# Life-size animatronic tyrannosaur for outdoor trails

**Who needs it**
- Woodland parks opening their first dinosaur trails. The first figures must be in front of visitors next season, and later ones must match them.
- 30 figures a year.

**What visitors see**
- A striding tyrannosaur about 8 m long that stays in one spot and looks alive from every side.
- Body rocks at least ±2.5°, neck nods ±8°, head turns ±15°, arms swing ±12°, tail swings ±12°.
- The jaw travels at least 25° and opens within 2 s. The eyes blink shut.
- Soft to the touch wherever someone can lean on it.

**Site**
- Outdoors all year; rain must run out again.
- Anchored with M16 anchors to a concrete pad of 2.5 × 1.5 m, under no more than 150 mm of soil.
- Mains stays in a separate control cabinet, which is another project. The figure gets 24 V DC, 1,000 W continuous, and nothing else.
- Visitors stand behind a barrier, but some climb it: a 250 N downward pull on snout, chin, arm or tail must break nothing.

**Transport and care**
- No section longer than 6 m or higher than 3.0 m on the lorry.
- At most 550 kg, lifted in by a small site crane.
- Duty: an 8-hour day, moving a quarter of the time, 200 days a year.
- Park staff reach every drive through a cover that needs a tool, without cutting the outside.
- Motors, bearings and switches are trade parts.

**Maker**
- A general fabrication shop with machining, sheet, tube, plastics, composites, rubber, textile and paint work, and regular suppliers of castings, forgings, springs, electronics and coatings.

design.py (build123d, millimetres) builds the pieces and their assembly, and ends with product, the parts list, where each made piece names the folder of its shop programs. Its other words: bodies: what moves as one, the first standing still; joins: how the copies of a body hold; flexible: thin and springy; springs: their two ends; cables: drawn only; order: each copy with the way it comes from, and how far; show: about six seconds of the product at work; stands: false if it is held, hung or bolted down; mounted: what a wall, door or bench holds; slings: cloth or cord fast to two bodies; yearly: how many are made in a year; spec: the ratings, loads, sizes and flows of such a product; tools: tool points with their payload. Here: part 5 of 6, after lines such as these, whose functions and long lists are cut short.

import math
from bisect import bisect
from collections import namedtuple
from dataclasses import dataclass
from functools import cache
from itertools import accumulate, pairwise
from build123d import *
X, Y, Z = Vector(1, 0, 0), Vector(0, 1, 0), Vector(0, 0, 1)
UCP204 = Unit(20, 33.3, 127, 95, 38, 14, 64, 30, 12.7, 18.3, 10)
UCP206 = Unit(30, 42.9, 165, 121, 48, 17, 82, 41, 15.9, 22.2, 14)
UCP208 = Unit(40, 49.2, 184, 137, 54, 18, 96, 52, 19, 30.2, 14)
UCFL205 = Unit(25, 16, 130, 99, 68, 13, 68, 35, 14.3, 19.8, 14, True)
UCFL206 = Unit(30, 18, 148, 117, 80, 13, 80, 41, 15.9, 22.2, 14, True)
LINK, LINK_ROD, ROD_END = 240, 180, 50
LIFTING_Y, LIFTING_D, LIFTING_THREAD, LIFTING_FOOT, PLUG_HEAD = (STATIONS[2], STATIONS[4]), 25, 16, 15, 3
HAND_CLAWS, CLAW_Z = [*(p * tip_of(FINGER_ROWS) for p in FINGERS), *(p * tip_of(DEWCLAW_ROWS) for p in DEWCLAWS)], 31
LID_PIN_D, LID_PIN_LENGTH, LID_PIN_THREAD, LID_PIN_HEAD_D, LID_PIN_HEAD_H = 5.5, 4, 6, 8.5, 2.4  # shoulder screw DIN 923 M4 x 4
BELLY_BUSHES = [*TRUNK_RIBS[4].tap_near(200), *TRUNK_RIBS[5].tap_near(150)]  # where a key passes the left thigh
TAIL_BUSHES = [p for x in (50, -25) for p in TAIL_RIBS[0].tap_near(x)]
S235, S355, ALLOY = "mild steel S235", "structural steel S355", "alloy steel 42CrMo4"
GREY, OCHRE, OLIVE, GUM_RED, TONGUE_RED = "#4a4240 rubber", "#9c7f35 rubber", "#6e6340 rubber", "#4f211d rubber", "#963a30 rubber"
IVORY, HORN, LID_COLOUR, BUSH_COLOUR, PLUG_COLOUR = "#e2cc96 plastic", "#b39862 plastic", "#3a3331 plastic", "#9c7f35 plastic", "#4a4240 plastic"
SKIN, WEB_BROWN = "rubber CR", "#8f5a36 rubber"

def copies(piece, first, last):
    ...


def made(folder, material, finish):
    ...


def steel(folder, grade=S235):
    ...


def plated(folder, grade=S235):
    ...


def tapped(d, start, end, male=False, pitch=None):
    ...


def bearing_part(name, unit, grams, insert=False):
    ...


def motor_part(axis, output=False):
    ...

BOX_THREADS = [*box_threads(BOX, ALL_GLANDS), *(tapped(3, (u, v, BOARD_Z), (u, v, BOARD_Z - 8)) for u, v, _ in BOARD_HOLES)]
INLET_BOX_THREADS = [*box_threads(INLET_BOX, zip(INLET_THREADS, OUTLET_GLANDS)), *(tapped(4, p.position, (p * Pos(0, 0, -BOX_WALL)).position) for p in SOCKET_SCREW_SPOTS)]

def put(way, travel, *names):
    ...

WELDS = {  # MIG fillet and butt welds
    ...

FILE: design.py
    "Arm hanger-2": ["Arm pad-2"],
    "Truss tie-5": ["Tail yoke-1"],
    "Truss tie-10": ["Tail yoke-2"],
    "Spring post-1": ["Chord-3", "Body spring bar-2"],
    "Spring post-2": ["Chord-4", "Body spring bar-2"],
    "Spring lug-1": ["Neck spring bar-1"],
    "Spring lug-2": ["Neck spring bar-1"],
    "Neck post-1": ["Neck beam-1", "Neck stay-1", "Neck lever-1", "Neck cheek-1"],
    "Neck beam-1": ["Head post-1", "Neck lever-1", "Neck cheek-1", "Head motor plate-1", "Neck rib A-1", "Neck rib A-2", "Neck rib B-1", "Neck rib B-2", "Neck rib C-1",
        "Neck rib C-2"],
    "Neck stay-1": ["Head post-1", "Neck lever-1", "Neck cheek-1", "Neck rib A-1", "Neck rib A-2", "Neck rib B-1", "Neck rib B-2", "Neck rib C-1", "Neck rib C-2"],
    "Neck lever-1": ["Neck shaft-1", "Neck spring bar-2"],
    "Neck cheek-1": ["Neck shaft-1", "Neck spring bar-2"],
    "Head post-1": ["Head yoke-1", "Head yoke-2"],
    "Skull post-1": ["Head lever-1", "Head lug-1", "Jaw seat-1", "Skull cross-1", "Skull ridge-1"],
    "Head lever-1": ["Head shaft-1"],
    "Head lug-1": ["Head shaft-1"],
    "Skull cross-1": ["Left skull rail-1", "Right skull rail-1"],
    "Left skull rail-1": ["Nose cross-1", "Skull rib A-1", "Skull rib B-1", "Skull rib C-1"],
    "Right skull rail-1": ["Nose cross-1", "Skull rib A-2", "Skull rib B-2", "Skull rib C-2"],
    "Skull ridge-1": ["Nose ridge-1", "Jaw motor plate-1", "Brow bar-1", "Skull rib A-1", "Skull rib A-2", "Skull rib B-1", "Skull rib B-2"],
    "Nose cross-1": ["Nose post-1"],
    "Nose ridge-1": ["Nose post-1", "Skull rib C-1", "Skull rib C-2"],
    "Brow bar-1": ["Eye plate-1", "Eye plate-2", "Lid motor plate-1"],
    "Jaw seat-1": ["Gullet rib-1"],
    "Chin bar-1": ["Jaw rail-1", "Jaw rail-2"],
    "Jaw rail-1": ["Jaw lever-1", "Jaw rib A-1", "Jaw rib B-1"],
    "Jaw rail-2": ["Jaw cheek-1", "Jaw rib A-2", "Jaw rib B-2"],
    "Jaw lever-1": ["Jaw shaft-1"],
    "Jaw cheek-1": ["Jaw shaft-1"],
    "Tail shaft-1": ["Tail lever-1", "Tail lug-1"],
    "Tail lever-1": ["Tail flange-1"],
    "Tail lug-1": ["Tail flange-1"],
    "Tail flange-2": ["Tail spine A-1"],
    "Tail spine A-1": ["Tail splice A-1", "Tail hoop A-1", "Tail hoop B-1"],
    "Tail splice A-1": ["Tail spine B-1"],
    "Tail spine B-1": ["Tail splice B-1", "Tail hoop C-1", "Tail hoop D-1"],
    "Tail splice B-1": ["Tail spine C-1"],
    "Tail spine C-1": ["Tail splice C-1", "Tail hoop E-1", "Tail hoop F-1"],
    "Tail splice C-1": ["Tail spine D-1"],
    "Arm shaft-1": ["Arm lever-1"],
    "Arm sleeve-1": ["Left arm core-1"],
    "Arm sleeve-2": ["Right arm core-1"],
}
GLUED = {  # contact adhesive on foam and rubber, epoxy on the resin
    "Left flank-1": ["Trunk rib A-1", "Trunk rib B-1", "Trunk rib C-1", "Trunk rib D-1", "Trunk rib E-1", "Trunk rib F-1", "Trunk rib G-1", "Right flank-1", "Belly-1",
        "Chest-1"],
    "Right flank-1": ["Trunk rib A-2", "Trunk rib B-2", "Trunk rib C-2", "Trunk rib D-2", "Trunk rib E-2", "Trunk rib F-2", "Trunk rib G-2", "Belly-1", "Chest-1"],
    "Left neck-1": ["Neck rib A-1", "Neck rib B-1", "Neck rib C-1", "Right neck-1", "Throat-1"],
    "Right neck-1": ["Neck rib A-2", "Neck rib B-2", "Neck rib C-2", "Throat-1"],
    "Left head-1": ["Skull rib A-1", "Skull rib B-1", "Skull rib C-1", "Right head-1", "Palate-1"],
    "Right head-1": ["Skull rib A-2", "Skull rib B-2", "Skull rib C-2", "Palate-1"],
    "Left jaw-1": ["Jaw rib A-1", "Jaw rib B-1", "Right jaw-1", "Mouth floor-1"],
    "Right jaw-1": ["Jaw rib A-2", "Jaw rib B-2", "Mouth floor-1"],
    "Left tail-1": ["Tail hoop A-1", "Tail hoop B-1", "Tail hoop C-1", "Tail hoop D-1", "Tail hoop E-1", "Tail hoop F-1", "Right tail-1"],
    "Right tail-1": ["Tail hoop A-1", "Tail hoop B-1", "Tail hoop C-1", "Tail hoop D-1", "Tail hoop E-1", "Tail hoop F-1"],
    "Belly-1": ["Trunk rib A-1", "Trunk rib A-2", "Trunk rib B-1", "Trunk rib B-2", "Trunk rib C-1", "Trunk rib C-2", "Trunk rib D-1", "Trunk rib D-2"],
    "Belly hatch-1": [*copies("Hatch bush", 1, 4)],
    "Tail hatch-1": ["Hatch bush-5", "Hatch bush-6"],
    "Front lifting socket-1": ["Left flank-1", "Right flank-1"],
    "Rear lifting socket-1": ["Left flank-1", "Right flank-1"],
    "Shoulder gaiter-1": ["Left flank-1", "Right flank-1", "Chest-1", "Left neck-1", "Right neck-1", "Throat-1"],
    "Nape gaiter-1": ["Left head-1", "Right head-1", "Left neck-1", "Right neck-1"],
    "Tail gaiter-1": ["Left flank-1", "Right flank-1", "Belly-1", "Left tail-1", "Right tail-1"],
    "Left hip gaiter-1": ["Left leg outer-1", "Left flank-1"],
    "Right hip gaiter-1": ["Right leg outer-1", "Right flank-1"],
    "Dewclaw-1": ["Left inner shin-1", "Hand claw-7"],
    "Dewclaw-2": ["Right inner shin-1", "Hand claw-8"],
    "Chest-1": ["Trunk rib G-1", "Trunk rib G-2"],
    "Throat-1": ["Neck rib A-1", "Neck rib A-2", "Neck rib B-1", "Neck rib B-2", "Neck rib C-1", "Neck rib C-2"],
    "Gullet-1": ["Gullet rib-1"],
    "Left leg outer-1": ["Gusset-1", "Gusset-4", "Leg hoop A-1", "Leg hoop B-1", "Thigh bow A-1", "Thigh bow B-1", "Left inner thigh-1", "Left inner shin-1", "Long toe-2", "Long toe-3"],
    "Left inner thigh-1": ["Leg hoop E-1", "Left inner shin-1"],
    "Left inner shin-1": ["Gusset-2", "Gusset-3", "Long toe-1", "Long toe-2"],
    "Left arm outer-1": ["Arm sleeve-1", "Left arm core-1", "Left arm inner-1", "Finger-2", "Finger-3"],
    "Left arm inner-1": ["Arm sleeve-1", "Left arm core-1", "Finger-1", "Finger-2"],
    "Right leg outer-1": ["Gusset-6", "Gusset-7", "Leg hoop C-1", "Leg hoop D-1", "Thigh bow C-1", "Thigh bow D-1", "Right inner thigh-1", "Right inner shin-1", *copies("Short toe", 1, 3)],
    "Right inner thigh-1": ["Leg hoop F-1", "Right inner shin-1"],
    "Right inner shin-1": ["Gusset-5", "Gusset-8", "Short toe-3"],
    "Right arm outer-1": ["Arm sleeve-2", "Right arm core-1", "Right arm inner-1", "Finger-4", "Finger-5"],
    "Right arm inner-1": ["Arm sleeve-2", "Right arm core-1", "Finger-5", "Finger-6"],
    "Finger-1": ["Hand claw-1"],
    "Finger-2": ["Hand claw-2"],
    "Finger-3": ["Hand claw-3"],
    "Finger-4": ["Hand claw-4"],
    "Finger-5": ["Hand claw-5"],
    "Finger-6": ["Hand claw-6"],
    "Long toe-1": ["Foot claw-1"],
    "Long toe-2": ["Foot claw-2"],
    "Long toe-3": ["Foot claw-3"],
    "Short toe-1": ["Foot claw-4"],
    "Short toe-2": ["Foot claw-5"],
    "Short toe-3": ["Foot claw-6"],
    "Palate-1": ["Cheek web-1", "Right cheek web-1", "Throat web-1", *copies("Long tooth", 1, 10), *copies("Medium tooth", 1, 12), *copies("Short tooth", 1, 10)],
    "Mouth floor-1": ["Tongue-1", *copies("Medium tooth", 13, 34), *copies("Short tooth", 11, 18), "Cheek web-1", "Right cheek web-1", "Throat web-1"],
    "Buffer-1": ["Body catch-1"],
    "Buffer-2": ["Neck catch-1"],
    "Grommet-1": ["Foot seat-2"],
    "Hip bridge-1": ["Grommet-2", "Grommet-3"],
    "Base bearer-3": ["Grommet-4", "Grommet-5"],
    **{f"Lead grommet-{k}": [f"{plate} motor plate-1"] for k, plate in enumerate(("Body", "Chest", "Tail"), 1)},
    **{f"Switch coupling-{k}": [f"{axis} gearmotor-1"] for k, axis in enumerate(("Body", "Neck", "Head", "Jaw", "Arm", "Tail"), 1)},
    "Eye-1": ["Eye bush-1", "Eye plate-1", "Lower eyelid-1"],
    "Eye-2": ["Eye bush-2", "Eye plate-2", "Lower eyelid-2"],
    "Lid shaft-1": ["Upper eyelid-1", "Upper eyelid-2"],
}
ORDER = [
    {"put": ["Base rail-1"]},
    put(Z, 100, "Base bearer-1"),
    put(Z, 100, "Base rail-2"),
    put(Z, 100, *copies("Base bearer", 2, 4)),
    put(Z, 80, "Base end-1"),
    put(Z, 100, *copies("Rail cap", 1, 4)),
    put(Z, 30, *copies("Anchor lug", 1, 6)),
    put(Z, 30, "Foot seat-1", "Foot seat-2"),
    put(Z, 130, "Socket plate-1"),
    {"group": "leg frame", "steps": [
        {"put": ["Hip bridge-1"]},
        put(X, 130, "Left femur-1"),
        put(-X, 140, "Right femur-1"),
        put(-X, 170, "Left shin-1"),
        put(X, 120, "Right shin-1"),
        put(-X, 110, "Left ankle-1"),
        put(X, 110, "Right ankle-1"),
        put(X, 200, "Foot plate-1", "Foot plate-2"),
        put(X, 60, "Gusset-1"),
        put(Z, 170, "Gusset-2", "Gusset-3"),
        put(X, 60, "Gusset-4"),
        put(Z, 170, "Gusset-5", "Gusset-6"),
        put(-X, 60, "Gusset-7"),
        put(X, 60, "Gusset-8"),
        put(Z, 70, "Pedestal-1", "Pedestal-2"),
        put(Z, 30, "Hip seat-1", "Hip seat-2"),
        put(Z, 80, "Front outrigger-1"),
        put(-Z, 160, "Rear outrigger-1", "Rear outrigger-2"),
        put(Z, 200, "Body motor plate-1"),
        put(-X, 80, "Body motor rib-1", "Body motor rib-2"),
        put(-Y, 60, "Box arm-1"),
        put(-Z, 30, "Box plate-1"),
        put(Z, 60, "Body catch-1"),
        put(X, 200, "Body spring bar-1"),
        put(X, 100, "Leg hoop A-1", "Leg hoop B-1"),
        put(-X, 120, "Leg hoop C-1", "Leg hoop D-1"),
        put(-X, 120, "Leg hoop E-1"),
        put(X, 120, "Leg hoop F-1"),
        put(Z, 60, "Thigh stay-1", "Thigh stay-2"),
        put(X, 120, "Thigh bow A-1", "Thigh bow B-1"),
        put(-X, 120, "Thigh bow C-1", "Thigh bow D-1"),
    ]},
    put(Z, 200, "@leg frame"),
    put(Z, 80, "Bolt M16x45-1", "Bolt M16x45-2"),
    {"put": ["Bolt M16x45-3"], "path": [[0, 0, 80], [450, 0, 0]]},
    {"put": ["Bolt M16x45-4"], "path": [[0, 0, 80], [450, 0, 0]]},
    put(Z, 80, *copies("Bolt M16x45", 5, 8)),
    put(-Z, 40, *copies("Lock nut M16", 1, 8)),
    put(-Z, 30, "Grommet-1"),
    {"put": ["Grommet-2"], "path": [[0, 0, 30], [900, 0, 0]]},
    put(-Y, 30, "Grommet-3"),
    put(Y, 30, "Grommet-4"),
    {"put": ["Grommet-5"], "path": [[0, -30, 0], [0, 0, -100]]},
    put(Z, 30, "Buffer-1"),

    put(Y, 90, "Inlet box-1"),
    put(Y, 90, *copies("Sealing washer", 5, 8)),
    put(Y, 90, *copies("Screw M4x10", 5, 8)),
    put(-Z, 50, "Gland M25-3", "Gland M25-4", "Gland M16-9"),
    put(X, 70, "Base socket-1"),
    put(X, 30, *copies("Screw M4x8", 1, 4)),
    put(Y, 30, "Inlet box lid-1"),
    put(Y, 40, *copies("Screw M4x16", 5, 8)),
    put(-X, 130, "Body gearmotor-1", "Body motor shaft-1"),
    put(X, 50, *copies("Bolt M8x20", 1, 4)),
    put(X, 30, "Home switch-1", "Lead grommet-1"),
    put(X, 40, "Screw M3x8-11", "Screw M3x8-12"),
    put(-X, 70, "Switch coupling-1"),
    put((0, -0.9896, -0.14387), 20, "Key-1"),
    put(X, 40, "Short crank-1"),
    put((0, 0.9896, 0.14387), 30, "Set screw M6x10-1"),
    put(-Z, 90, "Junction box-1"),
    put(-Z, 90, *copies("Sealing washer", 1, 4)),
    put(-Z, 90, *copies("Screw M4x10", 1, 4)),
    put(Y, 50, *copies("Gland M12", 1, 7), *copies("Gland M16", 1, 7)),
    put(-X, 50, "Gland M25-1", "Gland M25-2", "Gland M16-8"),
    put(-Z, 90, "Fuse board-1"),
    put(-Z, 90, *copies("Screw M3x8", 5, 10)),
    {"group": "trunk frame", "steps": [
        {"put": ["Chord-1"]},
        put(Z, 60, "Truss tie-1"),
        put(Z, 60, "Chord-2"),
        put(Z, 60, *copies("Truss tie", 2, 5)),
        put(Z, 200, "Truss post-1"),
        put(Z, 60, "Chord-3"),
        put(Z, 60, "Truss tie-6"),
        put(Z, 60, "Chord-4"),
        put(Z, 60, *copies("Truss tie", 7, 10)),
        put(-X, 60, "Truss post-2"),
        put(X, 60, "Truss post-3"),
        put(-X, 60, "Truss post-4"),
        put(X, 60, "Truss post-5"),
        put(-X, 60, "Truss post-6"),
        put(X, 60, "Truss post-7"),
        put(-X, 60, "Truss post-8"),
        put(X, 60, "Truss post-9"),
        put(-X, 60, "Truss post-10"),
        put(X, 40, "Truss brace-1"),
        put(-X, 40, "Truss brace-2"),
        put(X, 40, "Truss brace-3"),
        put(-X, 40, "Truss brace-4"),
        put(X, 40, "Truss brace-5"),
        put(-X, 40, "Truss brace-6"),
        put(X, 40, "Truss brace-7"),
        put(-X, 40, "Truss brace-8"),
        put(X, 40, "Truss brace-9"),
        put(-X, 40, "Truss brace-10"),
        put(Z, 170, "Hip cheek-1", "Hip cheek-2"),
        put(X, 200, "Hip shaft-1"),
        put(Z, 200, "Neck pad-1", "Neck pad-2"),
        put(Z, 100, "Lifting lug-1", "Lifting lug-2"),
        put(Z, 80, "Front lifting socket-1", "Rear lifting socket-1"),
        put(Z, 120, "Body lug-1"),
        put(X, 30, "Chest motor plate-1"),
        put(-X, 140, "Chest gusset-1"),
        put(X, 140, "Chest gusset-2"),
        put(X, 60, "Arm hanger-1"),
        put(-X, 60, "Arm hanger-2"),
        put(X, 70, "Arm pad-1"),
        put(-X, 70, "Arm pad-2"),
        put(Z, 110, "Spring lug-1", "Spring lug-2"),
        put(X, 200, "Tail motor plate-1"),
        put(X, 190, "Tail yoke-1", "Tail yoke-2"),
        put(X, 60, "Spring post-1"),
        put(-X, 60, "Spring post-2"),
        put(-Y, 60, "Neck catch-1"),
        put(X, 200, "Body spring bar-2"),
        put(X, 200, "Neck spring bar-1"),
        put(Z, 200, "Trunk rib A-1", "Trunk rib A-2", "Trunk rib B-1", "Trunk rib B-2", "Trunk rib C-1", "Trunk rib C-2", "Trunk rib D-1", "Trunk rib D-2",
            "Trunk rib E-1", "Trunk rib E-2", "Trunk rib F-1", "Trunk rib F-2", "Trunk rib G-1", "Trunk rib G-2"),
        put(X, 300, *copies("Short strut", 1, 12)[::2], "Long strut-1", "Long strut-3"),
        put(-X, 300, *copies("Short strut", 2, 12)[::2], "Long strut-2", "Long strut-4"),
        put(-Y, 50, "Buffer-2"),
        {"put": ["Neck gearmotor-1", "Neck motor shaft-1"], "path": [[-47, 0, 0], [0, 0, -450]]},
        put(X, 50, *copies("Bolt M8x20", 5, 8)),
        put(X, 30, "Home switch-2", "Lead grommet-2"),
        put(X, 40, "Screw M3x8-13", "Screw M3x8-14"),
        put(-X, 70, "Switch coupling-2"),
        put((0, -0.98685, 0.16164), 20, "Key-2"),
        {"put": ["Long crank-1"], "path": [[40, 0, 0], [0, 0, -500]]},
        put((0, 0.98685, -0.16164), 30, "Set screw M6x10-2"),
        {"put": ["Arm gearmotor-1", "Arm motor shaft-1"], "path": [[-47, 0, 0], [0, 0, -300]]},
        put(X, 50, *copies("Bolt M8x20", 17, 20)),
        put(X, 30, "Home switch-5"),
        put(X, 40, "Screw M3x8-19", "Screw M3x8-20"),
        put(-X, 70, "Switch coupling-5"),
        put((0, -0.05085, -0.99871), 20, "Key-5"),
        put(X, 40, "Short crank-2"),
        put((0, 0.05085, 0.99871), 30, "Set screw M6x10-5"),
        put(Z, 130, "Tail gearmotor-1", "Tail motor shaft-1"),
        put(-Z, 50, *copies("Bolt M8x20", 21, 24)),
        put(-Z, 30, "Home switch-6", "Lead grommet-3"),
        put(-Z, 40, "Screw M3x8-21", "Screw M3x8-22"),
        put(Z, 70, "Switch coupling-6"),
        put((0.18309, -0.9831, 0), 20, "Key-6"),
        put(-Z, 40, "Long crank-3"),
        put((-0.18309, 0.9831, 0), 30, "Set screw M6x10-6"),
        put(X, 80, "UCP208 housing-1", "UCP208 insert-1"),
        put(-X, 80, "UCP208 housing-2", "UCP208 insert-2"),
        put(Z, 30, "Set screw M6x6-1", "Set screw M6x6-2"),
    ]},
    put(Z, 200, "@trunk frame"),
    put(Z, 80, *copies("Bolt M14x50", 1, 4)),
    {"put": ["Lock nut M14-1"], "path": [[0, 0, -28], [0, 50, 0]]},
    {"put": ["Lock nut M14-2"], "path": [[0, 0, -28], [0, -50, 0]]},
    {"put": ["Lock nut M14-3"], "path": [[0, 0, -28], [0, -50, 0]]},
    {"put": ["Lock nut M14-4"], "path": [[0, 0, -28], [0, 50, 0]]},
    put(X, 30, "Spacer-1", "Spacer-2"),
    {"group": "body link rod", "steps": [
        {"put": ["Link rod-1"]},
        put((0, 0.07554, -0.99714), 30, "Thin nut M12-1"),
        put((0, -0.07554, 0.99714), 30, "Thin nut M12-2"),
        put((0, 0.07554, -0.99714), 90, "Rod end-1", "Rod end ball-1"),
        put((0, -0.07554, 0.99714), 90, "Rod end-2", "Rod end ball-2"),
    ]},
    put(X, 40, "@body link rod"),
    put(-Y, 120, "Lock nut M12-5"),
    put(X, 80, "Bolt M12x40-5", "Bolt M12x50-1"),
    put(X, 90, "Small guard-1"),
    put(X, 30, "Screw M5x8-1", "Screw M5x8-2"),
    {"group": "arm shaft", "steps": [
        {"put": ["Arm shaft-1"]},
        put(X, 30, "Arm lever-1"),
        put(X, 60, "UCP204 housing-3", "UCP204 insert-3"),
        put(-X, 60, "UCP204 housing-4", "UCP204 insert-4"),
        put(-Z, 30, "Set screw M6x6-9", "Set screw M6x6-10"),
    ]},
    put(X, 200, "@arm shaft"),
    put(-Z, 60, *copies("Bolt M10x35", 5, 8)),
    {"put": ["Lock nut M10-5"], "path": [[0, 0, 30], [760, 0, 0]]},
    {"put": ["Lock nut M10-6"], "path": [[0, 0, 30], [760, 0, 0]]},
    {"put": ["Lock nut M10-7"], "path": [[0, 0, 30], [-760, 0, 0]]},
    {"put": ["Lock nut M10-8"], "path": [[0, 0, 30], [900, 0, 0]]},
    put(X, 30, "Spacer-9", "Spacer-10"),
    {"group": "arm link rod", "steps": [
        {"put": ["Link rod-5"]},
        put((0, 0.99301, -0.11804), 30, "Thin nut M12-9"),
        put((0, -0.99301, 0.11804), 30, "Thin nut M12-10"),
        put((0, 0.99301, -0.11804), 90, "Rod end-9", "Rod end ball-9"),
        put((0, -0.99301, 0.11804), 90, "Rod end-10", "Rod end ball-10"),
    ]},
    put(-Z, 80, "@arm link rod"),
    put(X, 80, "Bolt M12x40-9", "Bolt M12x50-5"),
    put(-X, 30, "Lock nut M12-9"),
    put(X, 90, "Small guard-3"),
    put(X, 30, "Screw M5x8-9", "Screw M5x8-10"),
    {"group": "tail root", "steps": [
        {"put": ["Tail shaft-1"]},
        put(Z, 30, "Tail lever-1"),
        put(-Z, 30, "Tail lug-1"),
        put(Z, 200, "Tail flange-1"),
        put(Z, 60, "UCFL206 housing-1", "UCFL206 insert-1"),
        put(-Z, 60, "UCFL206 housing-2", "UCFL206 insert-2"),
        put(-Y, 30, "Set screw M6x6-11", "Set screw M6x6-12"),
    ]},
    put(Y, 200, "@tail root"),
    put(Z, 70, "Bolt M14x40-5", "Bolt M14x40-6"),
    put(-Z, 70, "Bolt M14x40-7", "Bolt M14x40-8"),
    {"put": ["Lock nut M14-13"], "path": [[0, 0, -40], [-820, 0, 0]]},
    {"put": ["Lock nut M14-14"], "path": [[0, 0, -40], [820, 0, 0]]},
    {"put": ["Lock nut M14-15"], "path": [[0, 0, 40], [820, 0, 0]]},
    {"put": ["Lock nut M14-16"], "path": [[0, 0, 40], [-820, 0, 0]]},
    {"put": ["Spacer-11"], "path": [[0, 0, -30], [870, 0, 0]]},
    {"put": ["Spacer-12"], "path": [[0, 0, -30], [740, 0, 0]]},
    {"group": "tail link rod", "steps": [
        {"put": ["Link rod-6"]},
        put((-0.55042, -0.83489, 0), 30, "Thin nut M12-11"),
        put((0.55042, 0.83489, 0), 30, "Thin nut M12-12"),
        put((-0.55042, -0.83489, 0), 90, "Rod end-11", "Rod end ball-11"),
        put((0.55042, 0.83489, 0), 90, "Rod end-12", "Rod end ball-12"),
    ]},
    {"put": ["@tail link rod"], "path": [[0, 0, -100], [0, 240, 0], [900, 0, 0]]},
    {"put": ["Bolt M12x40-10"], "path": [[0, 0, -70], [870, 0, 0]]},
    {"put": ["Bolt M12x50-6"], "path": [[0, 0, -80], [740, 0, 0]]},
    put(Z, 30, "Lock nut M12-10"),
    {"put": ["Large guard-3"], "path": [[0, 0, -85], [0, 190, 0], [900, 0, 0]]},
    {"put": ["Screw M5x8-11"], "path": [[0, 0, -30], [-770, 0, 0]]},
    put(-Z, 30, "Screw M5x8-12"),
    {"group": "tail frame", "steps": [
        {"put": ["Tail flange-2"]},
        put(Z, 180, "Tail spine A-1"),
        put((0.36282, 0.92708, -0.09423), 900, "Tail hoop A-1", "Tail hoop B-1"),
        put(Z, 110, "Tail splice A-1"),
        put(Z, 120, "Tail spine B-1"),
        put((0.43718, 0.89814, -0.04717), 900, "Tail hoop C-1", "Tail hoop D-1"),
        put(Z, 90, "Tail splice B-1"),
        put(Z, 100, "Tail spine C-1"),
        put((0.48699, 0.87252, -0.03923), 900, "Tail hoop E-1", "Tail hoop F-1"),
        put(Z, 80, "Tail splice C-1"),
        put(Z, 60, "Tail spine D-1"),
    ]},
    put(Z, 200, "@tail frame"),
    put((0.17365, 0.98481, 0), 70, "Bolt M12x40-1", "Bolt M12x40-2"),
    {"put": ["Bolt M12x40-3"], "path": [[12.16, 68.94, 0], [636, -636, 0]]},
    {"put": ["Bolt M12x40-4"], "path": [[12.16, 68.94, 0], [0, -636, 636]]},
    {"put": ["Lock nut M12-1"], "path": [[-5.21, -29.54, 0], [0, 0, 540]]},
    put((-0.17365, -0.98481, 0), 30, "Lock nut M12-2"),
    {"put": ["Lock nut M12-3"], "path": [[-5.21, -29.54, 0], [0, 0, 540]]},
    {"put": ["Lock nut M12-4"], "path": [[-5.21, -29.54, 0], [0, 0, 390]]},
    {"group": "neck frame", "steps": [
        {"put": ["Neck post-1"]},
        put(Z, 60, "Neck beam-1"),
        put(Z, 200, "Neck stay-1"),
        put(Z, 200, "Head post-1"),
        put(Z, 200, "Neck lever-1"),
        put(Z, 200, "Neck cheek-1"),
        put(X, 200, "Neck shaft-1"),
        put(X, 200, "Neck spring bar-2"),
        put(X, 160, "Head yoke-1"),
        put(Z, 30, "Head yoke-2"),
        put(Z, 30, "Head motor plate-1"),
        put(Z, 200, "Neck rib A-1", "Neck rib A-2", "Neck rib B-1", "Neck rib B-2", "Neck rib C-1", "Neck rib C-2"),
        put(X, 700, "Neck strut A-1", "Neck strut B-1", "Neck strut C-1"),
        {"put": ["Head gearmotor-1", "Head motor shaft-1"], "path": [[0, 0, -130], [0, -530, 0]]},
        put(Z, 50, *copies("Bolt M8x20", 9, 12)),
        put(Z, 30, "Home switch-3"),
        put(Z, 40, "Screw M3x8-15", "Screw M3x8-16"),
        put(-Z, 70, "Switch coupling-3"),
        put((0.99597, -0.08974, 0), 20, "Key-3"),
        put(Z, 40, "Long crank-2"),
        put((-0.99597, 0.08974, 0), 30, "Set screw M6x10-3"),
        put(X, 70, "UCP206 housing-1", "UCP206 insert-1"),
        put(-X, 70, "UCP206 housing-2", "UCP206 insert-2"),
        put(-Y, 30, "Set screw M6x6-3", "Set screw M6x6-4"),
    ]},
    put(-Y, 200, "@neck frame"),
    {"put": ["Bolt M14x50-5"], "path": [[0, -80, 0], [0, 0, 590]]},
    put(-Y, 80, *copies("Bolt M14x50", 6, 8)),
    put(Y, 40, "Lock nut M14-5"),
    {"put": ["Lock nut M14-6"], "path": [[0, 40, 0], [0, 0, 710]]},
    {"put": ["Lock nut M14-7"], "path": [[0, 40, 0], [0, 0, 710]]},
    put(Y, 40, "Lock nut M14-8"),
    {"put": ["Spacer-3"], "path": [[30, 0, 0], [0, 0, 880]]},
    put(X, 30, "Spacer-4"),
    {"group": "neck link rod", "steps": [
        {"put": ["Link rod-2"]},
        put((0, -0.29264, -0.95622), 30, "Thin nut M12-3"),
        put((0, 0.29264, 0.95622), 30, "Thin nut M12-4"),
        put((0, -0.29264, -0.95622), 90, "Rod end-3", "Rod end ball-3"),
        put((0, 0.29264, 0.95622), 90, "Rod end-4", "Rod end ball-4"),
    ]},
    {"put": ["@neck link rod"], "path": [[30, 0, 0], [0, 0, 150], [0, 50, 0], [0, 0, 740]]},
    {"put": ["Bolt M12x40-6"], "path": [[70, 0, 0], [0, 0, -900]]},
    put(X, 80, "Bolt M12x50-2"),
    put(-X, 30, "Lock nut M12-6"),
    {"put": ["Large guard-1"], "path": [[0, 30, 0], [900, 0, 0]]},
    put(X, 30, "Screw M5x8-3", "Screw M5x8-4"),
    {"group": "skull", "steps": [
        {"put": ["Skull post-1"]},
        put(Z, 30, "Head lever-1"),
        put(Z, 30, "Head lug-1"),
        put(Z, 200, "Head shaft-1"),
        put(X, 200, "Jaw seat-1"),
        put(Z, 40, "Skull cross-1"),
        put(Z, 200, "Left skull rail-1"),
        put(Z, 200, "Right skull rail-1"),
        put(Z, 40, "Nose cross-1"),
        put(Z, 50, "Skull ridge-1"),
        put(X, 40, "Nose ridge-1"),
        put(-Y, 50, "Nose post-1"),
        put(Z, 200, "Jaw motor plate-1"),
        put(Z, 40, "Brow bar-1"),
        put(Z, 80, "Eye plate-1", "Eye plate-2"),
        put(Z, 90, "Lid motor plate-1"),
        put(Z, 200, "Skull rib A-1", "Skull rib A-2", "Skull rib B-1", "Skull rib B-2", "Skull rib C-1", "Skull rib C-2"),
        put(Y, 40, "Gullet rib-1"),
        {"put": ["Jaw gearmotor-1", "Jaw motor shaft-1"], "path": [[-4, 0, 0], [0, 0, -250]]},
        put(X, 50, *copies("Bolt M8x20", 13, 16)),
        put(X, 30, "Home switch-4"),
        put(X, 40, "Screw M3x8-17", "Screw M3x8-18"),
        put(-X, 70, "Switch coupling-4"),
        put((0, -0.26745, 0.96357), 20, "Key-4"),
        {"put": ["Jaw crank-1"], "path": [[40, 0, 0], [0, 0, 420]]},
        put((0, 0.26745, -0.96357), 30, "Set screw M6x10-4"),
        {"put": ["Eyelid gearmotor-1", "Eyelid motor shaft-1"], "path": [[-60, 0, 0], [0, 570, 0]]},
        put(X, 30, *copies("Screw M3x8", 1, 4)),
        put(X, 30, "Lid crank-1"),
        put((0, 0.21478, 0.97666), 30, "Set screw M4x6-1"),
        {"group": "left eye", "steps": [
            {"put": ["Eye-1"]},
            put(X, 30, "Eye bush-1"),
            put(X, 60, "Lower eyelid-1"),
        ]},
        put(X, 120, "@left eye"),
        {"group": "right eye", "steps": [
            {"put": ["Eye-2"]},
            put(-X, 30, "Eye bush-2"),
            put(-X, 60, "Lower eyelid-2"),
        ]},
        put(-X, 120, "@right eye"),
        put(Z, 40, "Lid link-1"),
        put(X, 30, "Shoulder screw-1"),
        put(Z, 50, "Lid lever-1"),
        {"put": ["Shoulder screw-2"], "path": [[30, 0, 0], [0, 0, 180]]},
        put(X, 520, "Lid shaft-1"),
        put((0, -0.86603, 0.5), 30, "Set screw M4x6-2"),
        put(X, 70, "Upper eyelid-1"),
        put(-X, 70, "Upper eyelid-2"),
        {"group": "jaw frame", "steps": [
            {"put": ["Chin bar-1"]},
            put(Z, 200, "Jaw rail-1", "Jaw rail-2"),
            put(Z, 200, "Jaw lever-1"),
            put(Z, 200, "Jaw cheek-1"),
            put(X, 200, "Jaw shaft-1"),
            put((0, 0.61566, -0.78801), 120, "Jaw rib A-1", "Jaw rib A-2", "Jaw rib B-1", "Jaw rib B-2"),
            put(X, 60, "UCP204 housing-1", "UCP204 insert-1"),
            put(-X, 60, "UCP204 housing-2", "UCP204 insert-2"),
            put(-Z, 30, "Set screw M6x6-7", "Set screw M6x6-8"),
        ]},
        put((0, -0.78801, -0.61566), 200, "@jaw frame"),
        put(-Z, 60, *copies("Bolt M10x35", 1, 4)),
        put(Z, 30, "Lock nut M10-1"),
        {"put": ["Lock nut M10-2"], "path": [[0, 0, 30], [250, 0, 0]]},
        {"put": ["Lock nut M10-3"], "path": [[0, 0, 30], [400, 0, 0]]},
        put(Z, 30, "Lock nut M10-4"),
        put(X, 30, "Spacer-7", "Spacer-8"),
        {"group": "jaw link rod", "steps": [
            {"put": ["Link rod-4"]},
            put((0, -0.9901, 0.14034), 30, "Thin nut M12-7"),
            put((0, 0.9901, -0.14034), 30, "Thin nut M12-8"),
            put((0, -0.9901, 0.14034), 90, "Rod end-7", "Rod end ball-7"),
            put((0, 0.9901, -0.14034), 90, "Rod end-8", "Rod end ball-8"),
        ]},
        {"put": ["@jaw link rod"], "path": [[0, 0, 90], [0, -900, 0]]},
        put(X, 80, "Bolt M12x40-8", "Bolt M12x50-4"),
        put(-X, 30, "Lock nut M12-8"),
        {"put": ["Small guard-2"], "path": [[0, 0, -140], [300, 0, 0]]},
        {"put": ["Screw M5x8-7"], "path": [[30, 0, 0], [0, 0, 430]]},
        put(X, 30, "Screw M5x8-8"),
        put(Z, 60, "UCFL205 housing-1", "UCFL205 insert-1"),
        put(-Z, 60, "UCFL205 housing-2", "UCFL205 insert-2"),
        put(-Y, 30, "Set screw M6x6-5"),
        {"put": ["Set screw M6x6-6"], "path": [[0, -30, 0], [320, 0, 0]]},
    ]},
    put(-Y, 200, "@skull"),
    put(Z, 70, "Bolt M14x40-1", "Bolt M14x40-2"),
    put(-Z, 70, "Bolt M14x40-3", "Bolt M14x40-4"),
    {"put": ["Lock nut M14-9"], "path": [[0, 0, -40], [-830, 0, 0]]},
    {"put": ["Lock nut M14-10"], "path": [[0, 0, -40], [900, 0, 0]]},
    {"put": ["Lock nut M14-11"], "path": [[0, 0, 40], [900, 0, 0]]},
    {"put": ["Lock nut M14-12"], "path": [[0, 0, 40], [-830, 0, 0]]},
    put(Z, 30, "Spacer-5", "Spacer-6"),
    {"group": "head link rod", "steps": [
        {"put": ["Link rod-3"]},
        put((0.21913, 0.9757, 0), 30, "Thin nut M12-5"),
        put((-0.21913, -0.9757, 0), 30, "Thin nut M12-6"),
        put((0.21913, 0.9757, 0), 90, "Rod end-5", "Rod end ball-5"),
        put((-0.21913, -0.9757, 0), 90, "Rod end-6", "Rod end ball-6"),
    ]},
    {"put": ["@head link rod"], "path": [[0, 0, 40], [0, -636, 636]]},
    put(Z, 80, "Bolt M12x40-7", "Bolt M12x50-3"),
    put(-Z, 30, "Lock nut M12-7"),
    put(Z, 90, "Large guard-2"),
    put(Z, 30, "Screw M5x8-5", "Screw M5x8-6"),
    put(X, 200, "Body spring-1"),
    put(-X, 200, "Body spring-2"),
    put(Z, 120, "Neck spring-1", "Neck spring-2"),
    put(-X, 30, "Spring keeper-1"),
    put(X, 30, "Spring keeper-2"),
    put(-X, 30, "Spring keeper-3"),
    put(X, 30, "Spring keeper-4"),
    put(-X, 30, "Spring keeper-5"),
    put(X, 30, "Spring keeper-6"),
    put(-X, 40, "Bolt M8x16-1"),
    put(X, 40, "Bolt M8x16-2"),
    put(-X, 40, "Bolt M8x16-3"),
    put(X, 40, "Bolt M8x16-4"),
    put(-X, 40, "Bolt M8x16-5"),
    put(X, 40, "Bolt M8x16-6"),
    {"put": ["Trunk cable tie-1"], "in_place": "tied"},
    {"put": ["Trunk cable tie-2"], "in_place": "tied"},
    {"put": ["Neck cable tie-1"], "in_place": "tied"},
    put(X, 400, "Left tail-1"),
    put(-X, 400, "Right tail-1"),
    put(X, 400, "Left neck-1"),
    put(-X, 400, "Right neck-1"),
    put(-Z, 300, "Throat-1"),
    put(-Z, 300, "Gullet-1"),
    {"put": ["Shoulder gaiter-1"], "in_place": "wound"},
    {"put": ["Tail gaiter-1"], "in_place": "wound"},
    put(Z, 600, "Nape gaiter-1"),
    put(X, 400, "Left flank-1"),
    put(-X, 400, "Right flank-1"),
    put(Z, 40, "Lifting plug-1", "Lifting plug-2"),
    {"group": "left arm", "steps": [
        {"put": ["Arm sleeve-1"]},
        put(X, 40, "Left arm core-1"),
        put(-X, 220, "Left arm inner-1"),
        put(X, 400, "Left arm outer-1"),
        put((0, -0.10453, -0.99452), 150, *copies("Finger", 1, 3)),
        put((0, 0.55919, -0.82904), 80, *copies("Hand claw", 1, 3)),
    ]},
    put(X, 400, "@left arm"),
    {"group": "right arm", "steps": [
        {"put": ["Arm sleeve-2"]},
        put(X, 40, "Right arm core-1"),
        put(X, 220, "Right arm inner-1"),
        put(-X, 400, "Right arm outer-1"),
        put((0, -0.34202, -0.93969), 150, *copies("Finger", 4, 6)),
        put((0, 0.34202, -0.93969), 80, *copies("Hand claw", 4, 6)),
    ]},
    put(-X, 400, "@right arm"),
    put(-Z, 60, *copies("Bolt M6x35", 1, 4)),
    put(Z, 30, *copies("Lock nut M6", 1, 4)),
    put(-Z, 300, "Belly-1"),
    put(-Z, 300, "Chest-1"),
    put(X, 400, "Left leg outer-1"),
    put(-X, 400, "Right leg outer-1"),
    put((-0.2357, 0.2357, -0.94281), 400, "Left inner thigh-1"),
    put((0.24254, 0, -0.97014), 400, "Right inner thigh-1"),
    put(-X, 200, "Left inner shin-1"),
    put(X, 200, "Right inner shin-1"),
    put(X, 300, "Left hip gaiter-1"),
    put(-X, 300, "Right hip gaiter-1"),
    put(-X, 100, "Dewclaw-1"),
    put(X, 100, "Dewclaw-2"),
    *(put(HAND_CLAWS[k - 1].z_axis.direction, 80, f"Hand claw-{k}") for k in (7, 8)),
    put(-X, 200, "Long toe-1"),
    put(X, 140, "Long toe-2"),
    put(X, 200, "Long toe-3"),
    put(-X, 200, "Short toe-1"),
    put(-Y, 200, "Short toe-2"),
    put(X, 140, "Short toe-3"),
    put((-0.5, -0.86603, 0), 140, "Foot claw-1"),
    put((0.05234, -0.99863, 0), 140, "Foot claw-2"),
    put((0.58779, -0.80902, 0), 140, "Foot claw-3"),
    put((-0.89101, -0.45399, 0), 140, "Foot claw-4"),
    put((-0.5, -0.86603, 0), 140, "Foot claw-5"),
    put((0.05234, -0.99863, 0), 140, "Foot claw-6"),
    put(X, 400, "Left head-1"),
    put(-X, 400, "Right head-1"),
    {"group": "upper gum", "steps": [
        {"put": ["Palate-1"]},
        put((0.17365, 0, -0.98481), 120, "Long tooth-1"),
        put((-0.17365, 0, -0.98481), 120, "Long tooth-2"),
        put((0.20791, 0, -0.97815), 120, "Long tooth-3"),
        put((-0.20791, 0, -0.97815), 120, "Long tooth-4"),
        put((0.20791, 0, -0.97815), 120, "Long tooth-5"),
        put((-0.20791, 0, -0.97815), 120, "Long tooth-6"),
        put((0.20791, 0, -0.97815), 120, "Long tooth-7"),
        put((-0.20791, 0, -0.97815), 120, "Long tooth-8"),
        put((0.20791, 0, -0.97815), 120, "Long tooth-9"),
        put((-0.20791, 0, -0.97815), 120, "Long tooth-10"),
        put((0.10453, 0, -0.99452), 100, "Medium tooth-1"),
        put((-0.10453, 0, -0.99452), 100, "Medium tooth-2"),
        put((0.13917, 0, -0.99027), 100, "Medium tooth-3"),
        put((-0.13917, 0, -0.99027), 100, "Medium tooth-4"),
        put((0.20791, 0, -0.97815), 100, "Medium tooth-5"),
        put((-0.20791, 0, -0.97815), 100, "Medium tooth-6"),
        put((0.20791, 0, -0.97815), 100, "Medium tooth-7"),
        put((-0.20791, 0, -0.97815), 100, "Medium tooth-8"),
        put((0.20791, 0, -0.97815), 100, "Medium tooth-9"),
        put((-0.20791, 0, -0.97815), 100, "Medium tooth-10"),
        put((0.20791, 0, -0.97815), 100, "Medium tooth-11"),
        put((-0.20791, 0, -0.97815), 100, "Medium tooth-12"),
        put(-Z, 90, "Short tooth-1", "Short tooth-2"),
        put((0.0349, 0, -0.99939), 90, "Short tooth-3"),
        put((-0.0349, 0, -0.99939), 90, "Short tooth-4"),
        put((0.06976, 0, -0.99756), 90, "Short tooth-5"),
        put((-0.06976, 0, -0.99756), 90, "Short tooth-6"),
        put((0.20791, 0, -0.97815), 90, "Short tooth-7"),
        put((-0.20791, 0, -0.97815), 90, "Short tooth-8"),
        put((0.20791, 0, -0.97815), 90, "Short tooth-9"),
        put((-0.20791, 0, -0.97815), 90, "Short tooth-10"),
    ]},
    put(-Z, 200, "@upper gum"),
    put(X, 600, "Throat web-1"),
    put(X, 400, "Left jaw-1"),
    put(-X, 400, "Right jaw-1"),
    {"group": "lower gum", "steps": [
        {"put": ["Mouth floor-1"]},
        put((0, -0.61566, 0.78801), 130, "Tongue-1"),
        put((0, -0.61566, 0.78801), 100, *copies("Medium tooth", 13, 34)),
        put((0, -0.61566, 0.78801), 90, *copies("Short tooth", 11, 18)),
    ]},
    {"put": ["@lower gum"], "path": [[0, -200, 0], [900, 0, 0]]},
    put(X, 120, "Cheek web-1"),
    put(-X, 120, "Right cheek web-1"),
    put(-Z, 400, "Junction box lid-1"),
    put(-Z, 400, *copies("Screw M4x16", 1, 4)),
    {"group": "hatch", "steps": [
        {"put": ["Belly hatch-1"]},
        *(put(p.z_axis.direction, 50, f"Hatch bush-{k}") for k, p in enumerate(BELLY_BUSHES, 1)),
    ]},
    {"put": ["@hatch"], "path": [[0, 0, -28], [-80, 0, -38], [-45, 0, -26], [-80, 0, -45], [0, 0, -400]]},
    {"group": "tail hatch", "steps": [
        {"put": ["Tail hatch-1"]},
        *(put(p.z_axis.direction, 50, f"Hatch bush-{k}") for k, p in enumerate(TAIL_BUSHES, 5)),
    ]},
    put(-Z, 150, "@tail hatch"),
    *(put(p.z_axis.direction, 45, f"Screw M5x12-{k}") for k, p in enumerate(BELLY_BUSHES + TAIL_BUSHES, 1)),
]

product = {
    "name": "Animatronic tyrannosaur, 8 m",
    "yearly": 30,
    "pieces": {
        "Base rail": steel("base_rail"),
        "Base bearer": steel("base_bearer"),
        "Base end": steel("base_end"),
        "Rail cap": steel("rail_cap"),
        "Anchor lug": steel("anchor_lug"),
        "Foot seat": steel("foot_seat"),
        "Socket plate": steel("socket_plate"),
        "Hip bridge": steel("hip_bridge", S355),
        "Left femur": steel("left_femur"),
        "Right femur": steel("right_femur"),
        "Left shin": steel("left_shin"),
        "Right shin": steel("right_shin"),
        "Left ankle": steel("left_ankle"),
        "Right ankle": steel("right_ankle"),
        "Foot plate": steel("foot_plate"),
        "Gusset": steel("gusset"),
        "Pedestal": steel("pedestal"),
        "Hip seat": steel("hip_seat"),
        "Front outrigger": steel("front_outrigger"),
        "Rear outrigger": steel("rear_outrigger"),
        "Body motor plate": steel("body_motor_plate"),
        "Body motor rib": steel("body_motor_rib"),
        "Box arm": steel("box_arm"),
        "Box plate": steel("box_plate"),
        "Body catch": steel("body_catch"),
        "Body spring bar": steel("body_spring_bar", S355),
        "Leg hoop A": steel("leg_hoop_a"),
        "Leg hoop B": steel("leg_hoop_b"),
        "Leg hoop C": steel("leg_hoop_c"),
        "Leg hoop D": steel("leg_hoop_d"),
        "Leg hoop E": steel("leg_hoop_e"),
        "Leg hoop F": steel("leg_hoop_f"),
        "Thigh stay": steel("thigh_stay"),
        "Thigh bow A": steel("thigh_bow_a"),
        "Thigh bow B": steel("thigh_bow_b"),
        "Thigh bow C": steel("thigh_bow_c"),
        "Thigh bow D": steel("thigh_bow_d"),
        "Chord": steel("chord"),
        "Truss tie": steel("truss_tie"),
        "Truss post": steel("truss_post"),
        "Truss brace": steel("truss_brace"),
        "Hip cheek": steel("hip_cheek"),
        "Hip shaft": steel("hip_shaft", S355),
        "Neck pad": steel("neck_pad"),
        "Lifting lug": steel("lifting_lug"),
        "Front lifting socket": steel("front_lifting_socket"),
        "Rear lifting socket": steel("rear_lifting_socket"),
        "Body lug": steel("body_lug"),
        "Chest motor plate": steel("chest_motor_plate"),
        "Chest gusset": steel("chest_gusset"),
        "Arm hanger": steel("arm_hanger"),
        "Arm pad": steel("arm_pad"),
        "Spring lug": steel("spring_lug"),
        "Tail motor plate": steel("tail_motor_plate"),
        "Tail yoke": steel("tail_yoke"),
        "Spring post": steel("spring_post"),
        "Neck catch": steel("neck_catch"),
        "Neck spring bar": steel("neck_spring_bar", S355),
        "Trunk rib A": steel("trunk_rib_a"),
        "Trunk rib B": steel("trunk_rib_b"),
        "Trunk rib C": steel("trunk_rib_c"),
        "Trunk rib D": steel("trunk_rib_d"),
        "Trunk rib E": steel("trunk_rib_e"),
        "Trunk rib F": steel("trunk_rib_f"),
        "Trunk rib G": steel("trunk_rib_g"),
        "Short strut": steel("short_strut"),
        "Long strut": steel("long_strut"),
        "Neck post": steel("neck_post"),
        "Neck beam": steel("neck_beam"),
        "Neck stay": steel("neck_stay"),
        "Head post": steel("head_post"),
        "Neck lever": steel("neck_lever"),
        "Neck cheek": steel("neck_cheek"),
        "Neck shaft": steel("neck_shaft", S355),
        "Head yoke": steel("head_yoke"),
        "Head motor plate": steel("head_motor_plate"),
        "Neck rib A": steel("neck_rib_a"),
        "Neck rib B": steel("neck_rib_b"),
        "Neck rib C": steel("neck_rib_c"),
        "Neck strut A": steel("neck_strut_a"),
        "Neck strut B": steel("neck_strut_b"),
        "Neck strut C": steel("neck_strut_c"),
        "Skull post": steel("skull_post"),
        "Head lever": steel("head_lever"),
        "Head lug": steel("head_lug"),
        "Head shaft": steel("head_shaft", S355),
        "Jaw seat": steel("jaw_seat"),
        "Skull cross": steel("skull_cross", S355),
        "Left skull rail": steel("left_skull_rail"),
        "Right skull rail": steel("right_skull_rail"),
        "Nose cross": steel("nose_cross"),
        "Skull ridge": steel("skull_ridge", S355),
        "Nose ridge": steel("nose_ridge", S355),
        "Nose post": steel("nose_post", S355),
        "Jaw motor plate": steel("jaw_motor_plate"),
        "Brow bar": steel("brow_bar"),
        "Eye plate": steel("eye_plate"),
        "Lid motor plate": steel("lid_motor_plate"),
        "Skull rib A": steel("skull_rib_a"),
        "Skull rib B": steel("skull_rib_b"),
        "Skull rib C": steel("skull_rib_c"),
        "Gullet rib": steel("gullet_rib"),
        "Chin bar": steel("chin_bar"),
        "Jaw rail": steel("jaw_rail"),
        "Jaw lever": steel("jaw_lever"),
        "Jaw cheek": steel("jaw_cheek"),
        "Jaw shaft": steel("jaw_shaft", S355),
        "Jaw rib A": steel("jaw_rib_a"),
        "Jaw rib B": steel("jaw_rib_b"),
        "Tail shaft": steel("tail_shaft", S355),
        "Tail lever": steel("tail_lever"),
        "Tail lug": steel("tail_lug"),
        "Tail flange": steel("tail_flange"),
        "Tail spine A": steel("tail_spine_a"),
        "Tail splice A": steel("tail_splice_a"),
        "Tail spine B": steel("tail_spine_b"),
        "Tail splice B": steel("tail_splice_b"),
        "Tail spine C": steel("tail_spine_c"),
        "Tail splice C": steel("tail_splice_c"),
        "Tail spine D": steel("tail_spine_d"),
        "Tail hoop A": steel("tail_hoop_a"),
        "Tail hoop B": steel("tail_hoop_b"),
        "Tail hoop C": steel("tail_hoop_c"),
        "Tail hoop D": steel("tail_hoop_d"),
        "Tail hoop E": steel("tail_hoop_e"),
        "Tail hoop F": steel("tail_hoop_f"),
        "Arm shaft": steel("arm_shaft", ALLOY),
        "Arm lever": steel("arm_lever"),
        "Arm sleeve": steel("arm_sleeve", S355),
        "Left arm core": steel("left_arm_core", S355),
        "Right arm core": steel("right_arm_core", S355),
        "Bolt M16x45": {"bought": "ISO4017 M16x45"},
        "Lock nut M16": {"bought": "ISO7040 M16"},
        "Bolt M12x40": {"bought": "ISO4017 M12x40"},
        "Lock nut M12": {"bought": "ISO7040 M12"},
        "Bolt M6x35": {"bought": "ISO4017 M6x35"},
        "Lock nut M6": {"bought": "ISO7040 M6"},
        "UCP208 housing": bearing_part("UCP208", UCP208, 1520),
        "UCP208 insert": bearing_part("UCP208", UCP208, 380, insert=True),
        "Set screw M6x6": {"bought": "ISO4026 M6x6"},
        "Bolt M14x50": {"bought": "ISO4017 M14x50"},
        "Lock nut M14": {"bought": "ISO7040 M14"},
        "UCP206 housing": bearing_part("UCP206", UCP206, 1000),
        "UCP206 insert": bearing_part("UCP206", UCP206, 250, insert=True),
        "UCFL205 housing": bearing_part("UCFL205", UCFL205, 500),
        "UCFL205 insert": bearing_part("UCFL205", UCFL205, 120, insert=True),
        "Bolt M14x40": {"bought": "ISO4017 M14x40"},
        "UCP204 housing": bearing_part("UCP204", UCP204, 530),
        "UCP204 insert": bearing_part("UCP204", UCP204, 130, insert=True),
        "Bolt M10x35": {"bought": "ISO4017 M10x35"},
        "Lock nut M10": {"bought": "ISO7040 M10"},
        "UCFL206 housing": bearing_part("UCFL206", UCFL206, 720),
        "UCFL206 insert": bearing_part("UCFL206", UCFL206, 180, insert=True),
        "Body gearmotor": motor_part("body"),
        "Neck gearmotor": motor_part("neck"),
        "Head gearmotor": motor_part("head"),
        "Jaw gearmotor": motor_part("jaw"),
        "Arm gearmotor": motor_part("arm"),
        "Tail gearmotor": motor_part("tail"),
        "Body motor shaft": motor_part("body", output=True),
        "Neck motor shaft": motor_part("neck", output=True),
        "Head motor shaft": motor_part("head", output=True),
        "Jaw motor shaft": motor_part("jaw", output=True),
        "Arm motor shaft": motor_part("arm", output=True),
        "Tail motor shaft": motor_part("tail", output=True),
        "Bolt M8x20": {"bought": "ISO4017 M8x20"},
        "Home switch": {"bought": "flat inductive proximity switch 24 V NPN, 4 mm range, IP67, with M8 plug", "finish": "#d97a1c plastic", "material": "PBT-GF30", "grams": 25},
        "Switch coupling": {"bought": "keyed M8 coupling, 3 poles, IP67, in an adhesive clip", "finish": "black plastic", "material": "PA6", "grams": 15},
        "Key": {"bought": "parallel key DIN 6885 B 8 x 7 x 25", "finish": "steel", "material": "steel C45", "grams": 11},
        "Short crank": plated("short_crank", ALLOY),
        "Long crank": plated("long_crank", ALLOY),
        "Jaw crank": plated("jaw_crank", ALLOY),
        "Set screw M6x10": {"bought": "ISO4026 M6x10"},
        "Spacer": plated("spacer"),
        "Link rod": {"bought": f"ROD M12x{LINK_ROD}"},
        "Thin nut M12": {"bought": "ISO4035 M12"},
        "Rod end": {"bought": "rod end M12 female, bore 12", "finish": "zinc steel", "material": "steel C45", "grams": 85, "threads": [tapped(12, (ROD_END, 0, 0), (ROD_END - 24, 0, 0))]},
        "Rod end ball": {"bought": "rod end M12 female, bore 12", "finish": "steel", "material": "bearing steel 100Cr6", "grams": 25},
        "Bolt M12x50": {"bought": "ISO4017 M12x50"},
        "Large guard": made("large_guard", "galvanised steel DX51D", "zinc steel"),
        "Small guard": made("small_guard", "galvanised steel DX51D", "zinc steel"),
        "Screw M5x8": {"bought": "ISO4762 M5x8"},
        "Body spring": made("body_spring", "spring steel", "blackened steel"),
        "Neck spring": made("neck_spring", "spring steel", "blackened steel"),
        "Spring keeper": made("spring_keeper", "stainless steel 304", "stainless steel"),
        "Bolt M8x16": {"bought": "ISO4017 M8x16"},
        "Buffer": {"bought": "rubber buffer pad 30 x 10, 80 Shore A", "finish": "black rubber", "material": "rubber EPDM", "grams": 8},
        "Grommet": {"bought": "rubber cable grommet for a 40 hole", "finish": "black rubber", "material": "rubber EPDM", "grams": 3},
        "Lead grommet": {"bought": "rubber cable grommet for a 14 hole", "finish": "black rubber", "material": "rubber EPDM", "grams": 1.2},
        "Trunk cable tie": {"bought": "cable tie 7.6 x 370, UV-proof", "finish": "black plastic", "material": "PA6", "grams": 4, "flexible": True},
        "Neck cable tie": {"bought": "cable tie 7.6 x 370, UV-proof", "finish": "black plastic", "material": "PA6", "grams": 4, "flexible": True},
        "Hatch bush": made("hatch_bush", "resin", BUSH_COLOUR),
        "Screw M5x12": {"bought": "ISO4762 M5x12"},
        "Lifting plug": {"bought": "nylon screw plug M16 with hexagon socket", "finish": PLUG_COLOUR, "material": "PA6", "grams": 4, "threads": [tapped(LIFTING_THREAD, (0, 0, 0), (0, 0, -12), male=True, pitch=2)]},
        "Eye": made("eye", "resin", "#1c130c plastic"),
        "Eye bush": {"bought": "plain bronze bush 6 x 8 x 4", "finish": "bronze", "material": "phosphor bronze", "grams": 0.7},
        "Lower eyelid": made("lower_eyelid", "resin", LID_COLOUR),
        "Upper eyelid": made("upper_eyelid", "resin", LID_COLOUR),
        "Lid shaft": made("lid_shaft", "stainless steel 304", "stainless steel"),
        "Eyelid gearmotor": motor_part("eyelid"),
        "Eyelid motor shaft": motor_part("eyelid", output=True),
        "Screw M3x8": {"bought": "ISO4762 M3x8"},
        "Lid crank": plated("lid_crank"),
        "Lid lever": plated("lid_lever"),
        "Set screw M4x6": {"bought": "ISO4026 M4x6"},
        "Lid link": made("lid_link", "acetal (POM)", "white plastic"),
        "Shoulder screw": {"bought": "shoulder screw DIN 923 M4x4", "finish": "stainless steel", "material": "stainless steel 304", "grams": 3, "threads": [tapped(4, (0, 0, 0), (0, 0, -LID_PIN_THREAD), male=True)]},
        "Junction box": {"bought": "junction box 240 x 160 x 75, IP65", "finish": "light grey plastic", "material": "PC V0", "grams": 420, "threads": BOX_THREADS},
        "Sealing washer": {"bought": "bonded sealing washer M4, stainless with EPDM", "finish": "stainless steel", "material": "stainless steel 304", "grams": 1},
        "Gland M12": {"bought": "GLAND M12"},
        "Screw M4x10": {"bought": "ISO4762 M4x10"},
        "Fuse board": made("fuse_board", "FR4", "green plastic"),
        "Gland M16": {"bought": "GLAND M16"},
        "Gland M25": {"bought": "cable gland M25 for 11 to 17 mm, IP68", "finish": "light grey plastic", "material": "PA6", "grams": 20, "threads": [tapped(25, (0, 0, 0), (0, 0, -8), male=True, pitch=1.5)]},
        "Junction box lid": {"bought": "clear lid of junction box 240 x 160, with gasket", "finish": "clear", "material": "PC V0", "grams": 160},
        "Screw M4x16": {"bought": "ISO4762 M4x16"},
        "Inlet box": {"bought": "die-cast box 140 x 100 x 75, IP66", "finish": "#2b2622 paint", "material": "aluminium A380", "grams": 560, "threads": INLET_BOX_THREADS},
        "Inlet box lid": {"bought": "lid of die-cast box 140 x 100, with gasket", "finish": "#2b2622 paint", "material": "aluminium A380", "grams": 180},
        "Base socket": {"bought": "keyed circular socket, 24 poles, 23 A contacts, IP67, with gasket", "finish": "aluminium", "material": "aluminium A380", "grams": 140},
        "Screw M4x8": {"bought": "ISO4762 M4x8"},
        "Left flank": made("left_flank", "foam", GREY),
        "Right flank": made("right_flank", "foam", GREY),
        "Left neck": made("left_neck", "foam", GREY),
        "Right neck": made("right_neck", "foam", GREY),
        "Left head": made("left_head", "foam", GREY),
        "Right head": made("right_head", "foam", GREY),
        "Left jaw": made("left_jaw", "foam", OLIVE),
        "Right jaw": made("right_jaw", "foam", OLIVE),
        "Left tail": made("left_tail", "foam", GREY),
        "Right tail": made("right_tail", "foam", GREY),
        "Tail hatch": made("tail_hatch", "foam", GREY),
        "Belly": made("belly", "foam", OCHRE),
        "Belly hatch": made("belly_hatch", "foam", OCHRE),
        "Chest": made("chest", "foam", OCHRE),
        "Throat": made("throat", "foam", OCHRE),
        "Gullet": made("gullet", "foam", OCHRE),
        "Left leg outer": made("left_leg_outer", "foam", GREY),
        "Left inner thigh": made("left_inner_thigh", "foam", GREY),
        "Left inner shin": made("left_inner_shin", "foam", GREY),
        "Left arm outer": made("left_arm_outer", "foam", GREY),
        "Left arm inner": made("left_arm_inner", "foam", GREY),
        "Right leg outer": made("right_leg_outer", "foam", GREY),
        "Right inner thigh": made("right_inner_thigh", "foam", GREY),
        "Right inner shin": made("right_inner_shin", "foam", GREY),
        "Right arm outer": made("right_arm_outer", "foam", GREY),
        "Right arm inner": made("right_arm_inner", "foam", GREY),
        "Finger": made("finger", "foam", GREY),
        "Dewclaw": made("dewclaw", "foam", GREY),
        "Long toe": made("long_toe", "foam", GREY),
        "Short toe": made("short_toe", "foam", GREY),
        "Palate": made("palate", "foam", GUM_RED),
        "Mouth floor": made("mouth_floor", "foam", GUM_RED),
        "Tongue": made("tongue", "foam", TONGUE_RED),
        "Cheek web": made("cheek_web", SKIN, WEB_BROWN),
        "Right cheek web": made("right_cheek_web", SKIN, WEB_BROWN),
        "Throat web": made("throat_web", SKIN, GUM_RED),
        "Shoulder gaiter": made("shoulder_gaiter", SKIN, GREY),
        "Nape gaiter": made("nape_gaiter", SKIN, GREY),
        "Tail gaiter": made("tail_gaiter", SKIN, GREY),
        "Left hip gaiter": made("left_hip_gaiter", SKIN, GREY),
        "Right hip gaiter": made("right_hip_gaiter", SKIN, GREY),
        "Long tooth": made("long_tooth", "resin", IVORY),
        "Medium tooth": made("medium_tooth", "resin", IVORY),
        "Short tooth": made("short_tooth", "resin", IVORY),
        "Hand claw": made("hand_claw", "resin", HORN),
